# Air shroud for a 2U two-processor server

**Who needs it, and why**
- One row of fans cools two processors and their memory. Unguided, much of the air passes over and around the heat sinks.
- We need a passive air shroud that leads it through them. Service staff lift it out to reach the memory.
- Volume: 20,000 a year.

**What it fits into**
Sizes in mm. The server is drawn upside down and seen from the fans: x runs right from the line between the processors, y downstream from the fan wall, heights count from the board.
- Lid, removable: 77.
- Four 80 mm fans: x −177 to 149.
- Heat sinks, 72.5 high: left x −100 to −15, y 170 to 230; right x 35 to 123, y 90 to 170.
- Memory and plugs, up to 38 high, fill the strip between the sinks from the fan wall back. Within it the board is clear only at x −5 to 5, y 15 to 120.
- Cables cross at the sides: left up to 30 high, as far as y = 120; right up to 15 high, as far as y = 90.
- Riser cards start at y = 238, but at y = 180 where x is over 3.

**Duty**
- 28 l/s of air carries off 500 W. Intake air reaches 45 °C.
- Pressure inside the shroud: up to 100 Pa.

**Targets**
- Mean air speed beside the sinks: at least 1.5 m/s.
- Each processor's side gets 40 to 60% of the air.
- The sides open by no more than 5 mm under full pressure.
- Lifts out without tools, under 20 N.
- Mass: at most 120 g, as it may rest on the board.
- Springs back when a cable or module knocks it.
- Flame rating UL 94 V-0. It must not short the board where they touch.
- Carries a part-number label of at least 40 x 10.

## Design

Axes are as in the brief: x from the line between the processors, y from the fan wall. Heights count from the board unless stated otherwise.

## Design decisions

**1. Let the board be the floor.** A closed duct would need a floor under the heat sinks, where there is no room. So the shroud is a roof with side walls, open to the board and at both ends. Between sink tops (72.5) and lid (77) there are 4.5 mm. A 0.75 mm roof with its outer face at 75 leaves 1.75 mm over the sinks and 2 mm of play under the lid.

**2. Narrow the duct before the sinks, then run straight.** The inlet is 330 mm wide inside, to take in all four fans.
- A straight box of that width gives 0.028 / (0.330 x 0.074) = 1.1 m/s, which misses the target.
- One slanting wall per side, from inlet to outlet, would still stand about 23 mm off the front of the left sink, and air would slip past.
- So each side has a kink. The left wall slants in at 25° to y = 167 and the right at 20° to y = 72. From there both run straight, 1.75 mm beside the sinks.

The outlets are 101 and about 125 mm wide, which gives 0.028 / (0.226 x 0.074) = 1.7 m/s. The outlet edge is stepped, at y = 234 on the left and 176 on the right, 4 mm short of the risers.

**3. Use 0.75 mm polycarbonate sheet.** Take a straight wall as a strip 73.5 mm high, clamped at the roof, under 100 Pa. With E = 2,300 MPa its edge moves qh⁴/8EI = 4.5 mm.
- At 0.5 mm thick it would move 15 mm.
- At 1 mm the shroud would weigh 92 x 1/0.75 = 123 g, over the limit.
- Polypropylene, at about 1,400 MPa, would move over 7 mm.
- Aluminium could short the board.

The air leaves at 45 + 500 / (1.2 x 28) = 60 °C, well below the 120 °C or so at which polycarbonate sags under load. Black V-0 grade serves for all five sheet pieces.

**4. Fold the sheet; don't mould it.** A moulding this wide would need walls of about 1.5 mm. Even without the welded laps it would weigh some 160 g. Folded sheet keeps to 0.75 mm and flexes when knocked.

**5. Close each kink with a separate splice.** Roof and four walls come from one blank. At a kink the two walls would overlap in the flat, so one is cut back on a slant, by 36 mm at its board edge on the left and 29 mm on the right. No sheet is left there for a tab. A folded strip welded inside each kink covers the wedge. Because it joins two walls at an angle, neither can turn about its fold without stretching it.
- The left splice runs the full height, down to the board.
- The right one stops 21 mm above the board, so that the cables pass.

**6. Lift the walls over the cables.** The left slanting wall ends 33 mm above the board as far as y = 124, then drops to the board. The right slanting wall ends at 18 mm. Both clear the cables by 3 mm.

**7. Part the air with one folded strip.** The divider is a V with its closed nose toward the fans. Its long blade follows x = 0 to the left outlet edge. The inlet either side of it measures about 179 and 151 mm, a split of 54 to 46. The short blade, 77 mm long and turned 17°, steers the inner part of the right stream toward its sink. At nose and tail the strip passes 41 mm above the board, over the memory.

**8. Make the divider the third leg.** The tall walls touch the board only toward the rear. A line between their front ends passes x = −13 at about y = 115. The centre of mass is estimated at x = −13, y = 100, ahead of that line, so the shroud would tip toward the fans. The long blade therefore reaches down to the board between y = 40 and 95, where it is clear.

**9. Let the lid hold it down.** Full pressure lifts the roof with 100 Pa x 0.053 m² = 5.3 N, against 0.9 N of weight. Screws or latches would hold it, but would slow service and need seats on the board. The lid stops it after 2 mm, and comes off first in service anyway.

**10. Brace the left inlet corner.** The left slanting wall is 184 mm long, and its splice reaches only 45 mm from the kink. A brace ties the wall's inlet end to the roof, and a narrow lip stiffens its free edge.

## Making the pieces

- **All five blanks:** steel-rule die, suited to 20,000 sets a year. This asks for one thickness, rounded free corners and no overlap in the flat.
- **Folds:** eleven per shroud, made hot over a form with a 0.75 mm inside radius. Folds that end inside a blank end at a relief, so that no tear starts there.
- **Joints:** fourteen ultrasonic spot welds through flat laps of the same plastic. Each leaves 8 x 3 dents, 0.25 mm deep, a third of the sheet.
- **Bought:** one white self-adhesive polyester label, 48 x 12 mm.

## Assembly

1. Cut and fold the five pieces. Lay the shell on its roof in a fixture.
2. Set both splices in their kinks, hold the walls square and weld. The duct is still empty, so the horn can work across it.
3. Set the brace flush with the inlet edge. Weld its foot, then its web.
4. Set the divider flush with the step and the outlet edge. Weld its five patches from above.
5. Stick the label inside the roof, beside the brace.
6. Try the shroud in a chassis gauge and check the welds.

## Check against the brief

| Target | Verdict |
|---|---|
| At least 1.5 m/s beside the sinks | Not met on the right by this sum, the rest to be tested. 1.7 m/s on average without leaks, but only 1.4 m/s on the right if the air splits as the inlet does. Before release the divider must be reshaped until a flow test shows at least 1.5 m/s beside both sinks. The model still has the divider as it was, not yet reshaped. The aim is about 55% of the air on the right, which without leaks gives 0.55 x 0.028 / (0.125 x 0.074) = 1.7 m/s there |
| 40 to 60% of the air each | To be tested. 54 to 46 by inlet width |
| Sides open 5 mm at most | To be tested. Estimated 1.5 mm at the left outlet wall and 3.5 mm at the right, for a short load on cool sheet. Creep at 60 °C adds to this and must be worked out; if the right wall then passes 5 mm, it needs a stiffener |
| No tools, under 20 N | No tools: met. Force to be tested: 0.9 N of weight plus rubbing |
| 120 g at most | Met: 92 g |
| Springs back | To be tested. The deep blade should give about 15 mm per newton |
| V-0, no short | Insulating: met. Sheet bought as V-0, certificate to be checked; the small label is plain polyester, but at 0.1 g it adds too little fuel to need a rating of its own |
| Label 40 x 10 | Met: 48 x 12 |
| Fit | Not met at the fan wall, the rest to be tested. As drawn: 2 mm to the lid, 1 mm from the splices to the sides of the sinks, 3 mm to cables, memory and risers, but none to the fan wall, so the inlet edge must be cut back before release. Folding may use up 1 mm, which is all the room at the splices; unless first parts fold closer, the straight walls must move outward |

Weak spots, still open:
- From 0.9 N / 0.053 m² = 17 Pa the fans lift the shroud to the lid. That opens 2 mm under the tall walls, about 2% of the outlet area, and 3.75 mm over the sinks.
- The openings under the low walls are sealed only by whatever cables fill them. Below the right splice an opening 21 mm high and up to 29 mm long also stays open. If all leaks together take over a tenth of the air, the mean speed falls below 1.5 m/s. The flow test must therefore run with cables in and the shroud lifted; if too much escapes, the low walls need flexible flaps.
- Hot folding is slow: at an estimated 40 s each, eleven folds take over 7 minutes per shroud. For 20,000 that is about 2,400 hours a year, so a second station or shift must be planned. Heat and holding time must be proved on first parts.

design.py (build123d, millimetres) builds the pieces and their assembly, and ends with product, the parts list, where each made piece names the folder of its shop programs. Its other words: bodies: what moves as one, the first standing still; joins: how the copies of a body hold; order: each copy with the way it comes from, and how far; part_of: the larger machine; yearly: how many are made in a year; spec: the ratings, loads, sizes and flows of such a product; tools: tool points with their payload.

FILE: design.py
"""Folded film air shroud for a 2U two-processor server. It lies on its roof, with the inlet toward -y."""
from math import cos, radians, sin, tan

from build123d import *


# Sheet: black flame-retardant polycarbonate
T = 0.75  # thickness
R = T
BEND = R + T  # a wall's flat begins this high, and its outer face lies this far out
CORNER = 1.5
RELIEF = 2  # a fold that ends inside a blank ends at a rounded notch that reaches so far

# The server, in heights over its board: passive 2U heat sinks on their sockets end at 72.5
LID_HEIGHT, LID_PLAY = 77, 2

# Shell: x = 0 at the step between the outlets, y = 0 at the inlet edge
LEFT_WIDTH, LEFT_LENGTH, LEFT_KINK, LEFT_SLANT = 101, 234, 167, 25
RIGHT_WIDTH, RIGHT_LENGTH, RIGHT_KINK, RIGHT_SLANT = 124, 176, 72, 20
TALL = LID_HEIGHT - LID_PLAY  # the tall walls stand on the board; the roof lies between heat sinks and lid
LEFT_LOW, RIGHT_LOW = 42, 57  # the low walls pass over connectors and cables
LEFT_STEP, STEP_RADIUS = 47, 4  # from the kink to where the slanting wall drops
RAKE = 7  # the walls' inlet ends lean back by so much

# Splices: the long leg lies on the wall that is cut back, the short leg on the square one
SHORT_LEG, SHORT_WELD = 14, 8
LEFT_LEG, LEFT_WELD, LEFT_WELD_HEIGHTS = 45, 39, (20, 54)  # the welds keep clear of the cut-back edge
RIGHT_LEG, RIGHT_WELD, RIGHT_WELD_HEIGHTS = 36, 24, (32,)
RIGHT_SPLICE_HEIGHT = 54

# Divider: one strip, folded at its nose into the long blade and the deflector
NOSE_X, NOSE_Y = R, 10  # the blade's face is flush with the step between the outlets
BLADE_HEIGHT = 33  # at nose and tail: it passes over the memory modules
DEEP_START, DEEP_END = 30, 85  # from the nose: here the blade stands on the board and carries the inlet
RAMP, RAMP_RADIUS = 15, 10  # the slopes to its low edge, well rounded where it flexes
DEFLECTOR_LENGTH, DEFLECTOR_ANGLE = 77, 17
FOOT_WIDTH = 11.5
BLADE_WELDS, DEFLECTOR_WELDS = (27, 114, 201), (17, 58)  # from the nose

# Inlet brace
BRACE_LENGTH = 73
LIP_START, LIP_WIDTH = 19, 3  # the lip leaves the foot open to the weld tip
BRACE_FOOT_LENGTH, BRACE_FOOT_WIDTH, BRACE_FOOT_WELD = 33, 11, 18.5
BRACE_WELDS, BRACE_WELD_HEIGHT = (29, 57), 26

# Ultrasonic welds: the grid of dents that the knurled tip leaves
DENT_COUNT, DENT_D = (8, 3), 1.6
LONG_TIP, SHORT_TIP = (3.5, 3), (4, 3)  # pitches: the long horn reaches down beside a blade, the short one works across the duct
DENT_DEPTH, DENT_TAPER = 0.25, 45

# Label
LABEL_LENGTH, LABEL_WIDTH, LABEL_X, LABEL_Y = 48, 12, -120, 7
LABEL_T = 0.1

# Sizes that follow
LEFT_SIN, LEFT_COS = sin(radians(LEFT_SLANT)), cos(radians(LEFT_SLANT))
RIGHT_SIN, RIGHT_COS = sin(radians(RIGHT_SLANT)), cos(radians(RIGHT_SLANT))
LEFT_RUN, LEFT_TAIL = LEFT_KINK / LEFT_COS, LEFT_LENGTH - LEFT_KINK
RIGHT_RUN, RIGHT_TAIL = RIGHT_KINK / RIGHT_COS, RIGHT_LENGTH - RIGHT_KINK
LEFT_TAN, RIGHT_TAN = LEFT_SIN / LEFT_COS, RIGHT_SIN / RIGHT_COS
# At a kink two walls would overlap in the flat, so one is cut back at its top
LEFT_CUT, RIGHT_CUT = RELIEF + (TALL - BEND) * LEFT_TAN, RELIEF + (TALL - BEND) * RIGHT_TAN
BLADE_LENGTH, NOSE_ANGLE = LEFT_LENGTH - NOSE_Y, 180 - DEFLECTOR_ANGLE
BRACE_HEIGHT, BRACE_ROOT = LEFT_LOW - T, BRACE_FOOT_WIDTH / LEFT_COS
LIP_ROOT = BRACE_HEIGHT - BEND

# Each wall has a frame: x along its fold, y away from the flat that it is folded from
LEFT_SLANTING = Location((-LEFT_WIDTH, LEFT_KINK), 90 - LEFT_SLANT)
LEFT_STRAIGHT = Location((-LEFT_WIDTH, LEFT_KINK), 90)
RIGHT_STRAIGHT = Location((RIGHT_WIDTH, RIGHT_KINK), -90)
RIGHT_SLANTING = Location((RIGHT_WIDTH, RIGHT_KINK), RIGHT_SLANT - 90)
BLADE = Rot(Z=-90) * Pos(0, -R - BEND)
DEFLECTOR = Rot(Z=90 - DEFLECTOR_ANGLE) * Pos(0, -R - BEND)
WALL = Plane.XZ.offset(-BEND)  # a wall's outer face in its frame

# Outlines, shared with the cutting dies: a flat in (x, y), a wall in (x, z); a third number rounds the corner
OUTLET_STEP = [(0, LEFT_LENGTH, CORNER), (0, RIGHT_LENGTH, CORNER)]
ROOF = [(-LEFT_WIDTH - LEFT_RUN * LEFT_SIN, 0), (-LEFT_WIDTH, LEFT_KINK), (-LEFT_WIDTH, LEFT_LENGTH), *OUTLET_STEP,
        (RIGHT_WIDTH, RIGHT_LENGTH), (RIGHT_WIDTH, RIGHT_KINK), (RIGHT_WIDTH + RIGHT_RUN * RIGHT_SIN, 0)]
WALLS = [
    (LEFT_SLANTING, [(-LEFT_RUN, BEND), (RAKE - LEFT_RUN, LEFT_LOW, CORNER), (-LEFT_STEP, LEFT_LOW, STEP_RADIUS),
                     (-LEFT_STEP, TALL, CORNER), (-LEFT_CUT, TALL, CORNER), (-RELIEF, BEND)]),
    (LEFT_STRAIGHT, [(RELIEF, BEND), (RELIEF, TALL, CORNER), (LEFT_TAIL, TALL, CORNER), (LEFT_TAIL, BEND)]),
    (RIGHT_STRAIGHT, [(-RIGHT_TAIL, BEND), (-RIGHT_TAIL, TALL, CORNER), (-RIGHT_CUT, TALL, CORNER), (-RELIEF, BEND)]),
    (RIGHT_SLANTING, [(RELIEF, BEND), (RELIEF, RIGHT_LOW, CORNER), (RIGHT_RUN - RAKE, RIGHT_LOW, CORNER), (RIGHT_RUN, BEND)]),
]
NOSE_NOTCH = [(0, BEND + RELIEF), (RELIEF, BEND + RELIEF, CORNER), (RELIEF, BEND)]  # the feet stop short of the nose fold
BLADE_EDGE = [(BLADE_LENGTH, BLADE_HEIGHT, CORNER), (DEEP_END + RAMP, BLADE_HEIGHT, RAMP_RADIUS), (DEEP_END, TALL - T, STEP_RADIUS),
              (DEEP_START, TALL - T, STEP_RADIUS), (DEEP_START - RAMP, BLADE_HEIGHT, RAMP_RADIUS)]
DEFLECTOR_EDGE = [(DEFLECTOR_LENGTH, BLADE_HEIGHT, CORNER)]
TOE_X, TOE_Y = BRACE_FOOT_LENGTH * LEFT_SIN, -BRACE_FOOT_LENGTH * LEFT_COS  # the brace's foot runs along the inlet edge
BRACE_FOOT = [(0, 0), (TOE_X, TOE_Y, CORNER),
              (TOE_X + BRACE_FOOT_WIDTH * LEFT_COS, TOE_Y + BRACE_FOOT_WIDTH * LEFT_SIN, CORNER), (BRACE_ROOT, 0)]
BRACE_BOTTOM = [(BRACE_ROOT, BEND), (BRACE_ROOT, BEND + RELIEF, CORNER), (BRACE_LENGTH, BEND + RELIEF, CORNER)]
BRACE_TOP = [(LIP_START, LIP_ROOT), (LIP_START, LIP_ROOT - RELIEF, CORNER), (RAKE, LIP_ROOT - RELIEF, CORNER), (0, BEND)]
BRACE_LIP = [(BRACE_LENGTH, 0), (BRACE_LENGTH, -LIP_WIDTH, CORNER), (LIP_START, -LIP_WIDTH, CORNER), (LIP_START, 0)]


def panel(outline, plane=Plane.XY):
    """A flat stretch of sheet that lies on the plane."""
    with BuildPart() as flat:
        with BuildSketch(plane) as face:
            Polygon(*[point[:2] for point in outline], align=None)
            for x, y, radius in (point for point in outline if len(point) == 3):
                fillet(face.vertices().sort_by_distance((x, y, 0))[0], radius)
        extrude(amount=T, dir=plane.z_dir)
    return flat.part


def fold(start, end):
    """A square fold along x, from a flat on z = 0 up into a wall."""
    with BuildPart() as arc:
        with BuildSketch(Plane.XZ):
            with Locations(((start + end) / 2, T / 2)):
                Rectangle(abs(end - start), T)
        revolve(axis=Axis((0, 0, BEND), (1, 0, 0)), revolution_arc=90)
    return arc.part


def dents(plane, centres, pitch=LONG_TIP, rotation=0):
    """What the weld tip presses into the face on the plane, a patch at each centre."""
    with BuildPart() as tip:
        with BuildSketch(plane):
            with Locations(*[Location(centre, rotation) for centre in centres]):
                with GridLocations(*pitch, *DENT_COUNT):
                    Circle(DENT_D / 2)
        extrude(amount=-DENT_DEPTH, taper=DENT_TAPER)
    return tip.part


def make_shell():
    """The roof with its four walls. Its outer face is plain"""
    with BuildPart() as shell:
        add(panel(ROOF))
        with Locations(LEFT_STRAIGHT, RIGHT_STRAIGHT):
            Hole(RELIEF)  # the round end of the slot at each kink
        for frame, outline in WALLS:
            with Locations(frame):
                add(fold(outline[0][0], outline[-1][0]))
                add(panel(outline, WALL))
    return shell.part


def setback(slant):
    """From a kink to where the splice's fold begins."""
    return BEND * tan(radians(slant / 2))


def splice(slant, height, long_leg, long_weld, weld_heights, welded):
    """A strip across a kink: up to its height it shuts the wedge between two walls, and it holds both upright."""
    root, back = setback(slant), Plane.XZ.offset(-R)
    with BuildPart() as strip:
        add(panel([(-root, BEND), (-root, height), (-long_leg, height, CORNER), (-long_leg, BEND, CORNER)], back))
        revolve(strip.faces().sort_by(Axis.X)[-1], Axis((-root, BEND, 0), (0, 0, 1)), slant)
        with Locations(Rot(Z=slant)):
            add(panel([(root, BEND), (SHORT_LEG, BEND, CORNER), (SHORT_LEG, height, CORNER), (root, height)], back))
        if welded:
            for turn, along in ((0, -long_weld), (slant, SHORT_WELD)):
                add(dents(Plane.XZ.rotated((0, 0, turn)), [(along, z) for z in weld_heights], SHORT_TIP, 90), mode=Mode.SUBTRACT)
    return strip.part


def make_left_splice(welded=True):
    return splice(LEFT_SLANT, TALL, LEFT_LEG, LEFT_WELD, LEFT_WELD_HEIGHTS, welded)


def make_right_splice(welded=True):
    return splice(RIGHT_SLANT, RIGHT_SPLICE_HEIGHT, RIGHT_LEG, RIGHT_WELD, RIGHT_WELD_HEIGHTS, welded)


def make_divider(welded=True):
    """Blade and deflector, each with a foot turned outward; the origin is on the axis of the nose."""
    with BuildPart() as divider:
        with BuildSketch(Plane.XZ):
            with Locations((-BEND, BEND + RELIEF)):
                Rectangle(T, BLADE_HEIGHT - BEND - RELIEF, align=Align.MIN)
        revolve(axis=Axis.Z, revolution_arc=NOSE_ANGLE)
        for frame, way, length, edge, welds in ((BLADE, -1, BLADE_LENGTH, BLADE_EDGE, BLADE_WELDS),
                                                (DEFLECTOR, 1, DEFLECTOR_LENGTH, DEFLECTOR_EDGE, DEFLECTOR_WELDS)):
            near, far = way * RELIEF, way * length
            outline = [*NOSE_NOTCH, (length, BEND), *edge, (0, BLADE_HEIGHT)]
            with Locations(frame):
                add(panel([(way * x, *rest) for x, *rest in outline], WALL))
                add(fold(near, far))
                add(panel([(near, 0), (near, -FOOT_WIDTH, CORNER), (far, -FOOT_WIDTH, CORNER), (far, 0)]))
                if welded:
                    add(dents(Plane.XY.offset(T), [(way * weld, -FOOT_WIDTH / 2) for weld in welds]), mode=Mode.SUBTRACT)
    return divider.part


def make_inlet_brace(welded=True):
    """Ties the long left wall to the roof at the inlet; the lip stiffens the wall's free edge."""
    with BuildPart() as brace:
        add(panel(BRACE_FOOT))
        add(fold(0, BRACE_ROOT))
        add(panel([*BRACE_BOTTOM, (BRACE_LENGTH, LIP_ROOT), *BRACE_TOP], WALL))
        add(fold(LIP_START, BRACE_LENGTH).mirror(Plane.XY.offset(BRACE_HEIGHT / 2)))
        add(panel(BRACE_LIP, Plane.XY.offset(BRACE_HEIGHT - T)))
        if welded:
            foot = Plane.XY.offset(T).rotated((0, 0, LEFT_SLANT - 90))
            add(dents(foot, [(BRACE_FOOT_WELD, BRACE_FOOT_WIDTH / 2)]), mode=Mode.SUBTRACT)
            add(dents(WALL.offset(T), [(weld, BRACE_WELD_HEIGHT) for weld in BRACE_WELDS]), mode=Mode.SUBTRACT)
    return brace.part


def make_label():
    with BuildPart() as label:
        with BuildSketch():
            RectangleRounded(LABEL_LENGTH, LABEL_WIDTH, CORNER)
        extrude(amount=LABEL_T)
    return label.part


if __name__ == "__main__":
    assembly = Compound(children=[
        Location() * make_shell(),  # Shell-1
        LEFT_SLANTING * make_left_splice(),  # Left splice-1
        RIGHT_STRAIGHT * make_right_splice(),  # Right splice-1
        Pos(NOSE_X, NOSE_Y, T) * make_divider(),  # Divider-1
        LEFT_SLANTING * Pos(T * LEFT_TAN - LEFT_RUN, -T, T) * make_inlet_brace(),  # Inlet brace-1
        Pos(LABEL_X, LABEL_Y, T) * make_label(),  # Label-1
    ])

BLACK_SHEET = {"material": "PC V0", "finish": "black plastic"}
DENTED_SHEET = {**BLACK_SHEET, "set": True}
product = {
    "name": "Server air shroud",
    "yearly": 20000,
    "part_of": "2U rack server",
    "pieces": {
        "Shell": {"folder": "shell", **BLACK_SHEET},
        "Left splice": {"folder": "left_splice", **DENTED_SHEET},
        "Right splice": {"folder": "right_splice", **DENTED_SHEET},
        "Divider": {"folder": "divider", **DENTED_SHEET},
        "Inlet brace": {"folder": "inlet_brace", **DENTED_SHEET},
        "Label": {"bought": f"self-adhesive polyester label {LABEL_LENGTH} x {LABEL_WIDTH}, kiss-cut on a liner roll",
                  "material": "PET", "finish": "white plastic", "grams": 0.1},
    },
    "bodies": {"shroud": ["Shell-1"]},
    "joins": [  # "weld": ultrasonic spot welds at the dent patches only; flush edges and folds locate the pieces
        ["Divider-1", "Shell-1", "weld"],
        ["Left splice-1", "Shell-1", "weld"],
        ["Right splice-1", "Shell-1", "weld"],
        ["Inlet brace-1", "Shell-1", "weld"],
        ["Label-1", "Shell-1", "glue"],  # self-adhesive
    ],
    "order": [  # the walls are welded while the duct is empty, so that the horn has its whole width
        {"put": ["Shell-1"]},
        {"put": ["Left splice-1", "Right splice-1"], "from": [0, 0, 1], "travel": TALL},
        {"put": ["Inlet brace-1"], "from": [0, 0, 1], "travel": TALL},
        {"put": ["Divider-1"], "from": [0, 0, 1], "travel": TALL},
        {"put": ["Label-1"], "from": [0, 0, 1], "travel": TALL},
    ],
    "spec": {  # no face follows a slot standard: the outline is cut for one board
        # -z is up in service. It stands on the two tall walls and the blade, between fan wall and heat sinks.
        # No latch: the server's lid stops it after LID_PLAY, and comes off first
        "swap": {"pull": [0, 0, -1], "grip": "Shell-1", "tools": False},
        "air": {"in": [0, -1, 0], "watts": 500, "rise": 15},  # the server's heat and fans
        "size": [332, LEFT_LENGTH, TALL],
        "grams": 92,
    },
}
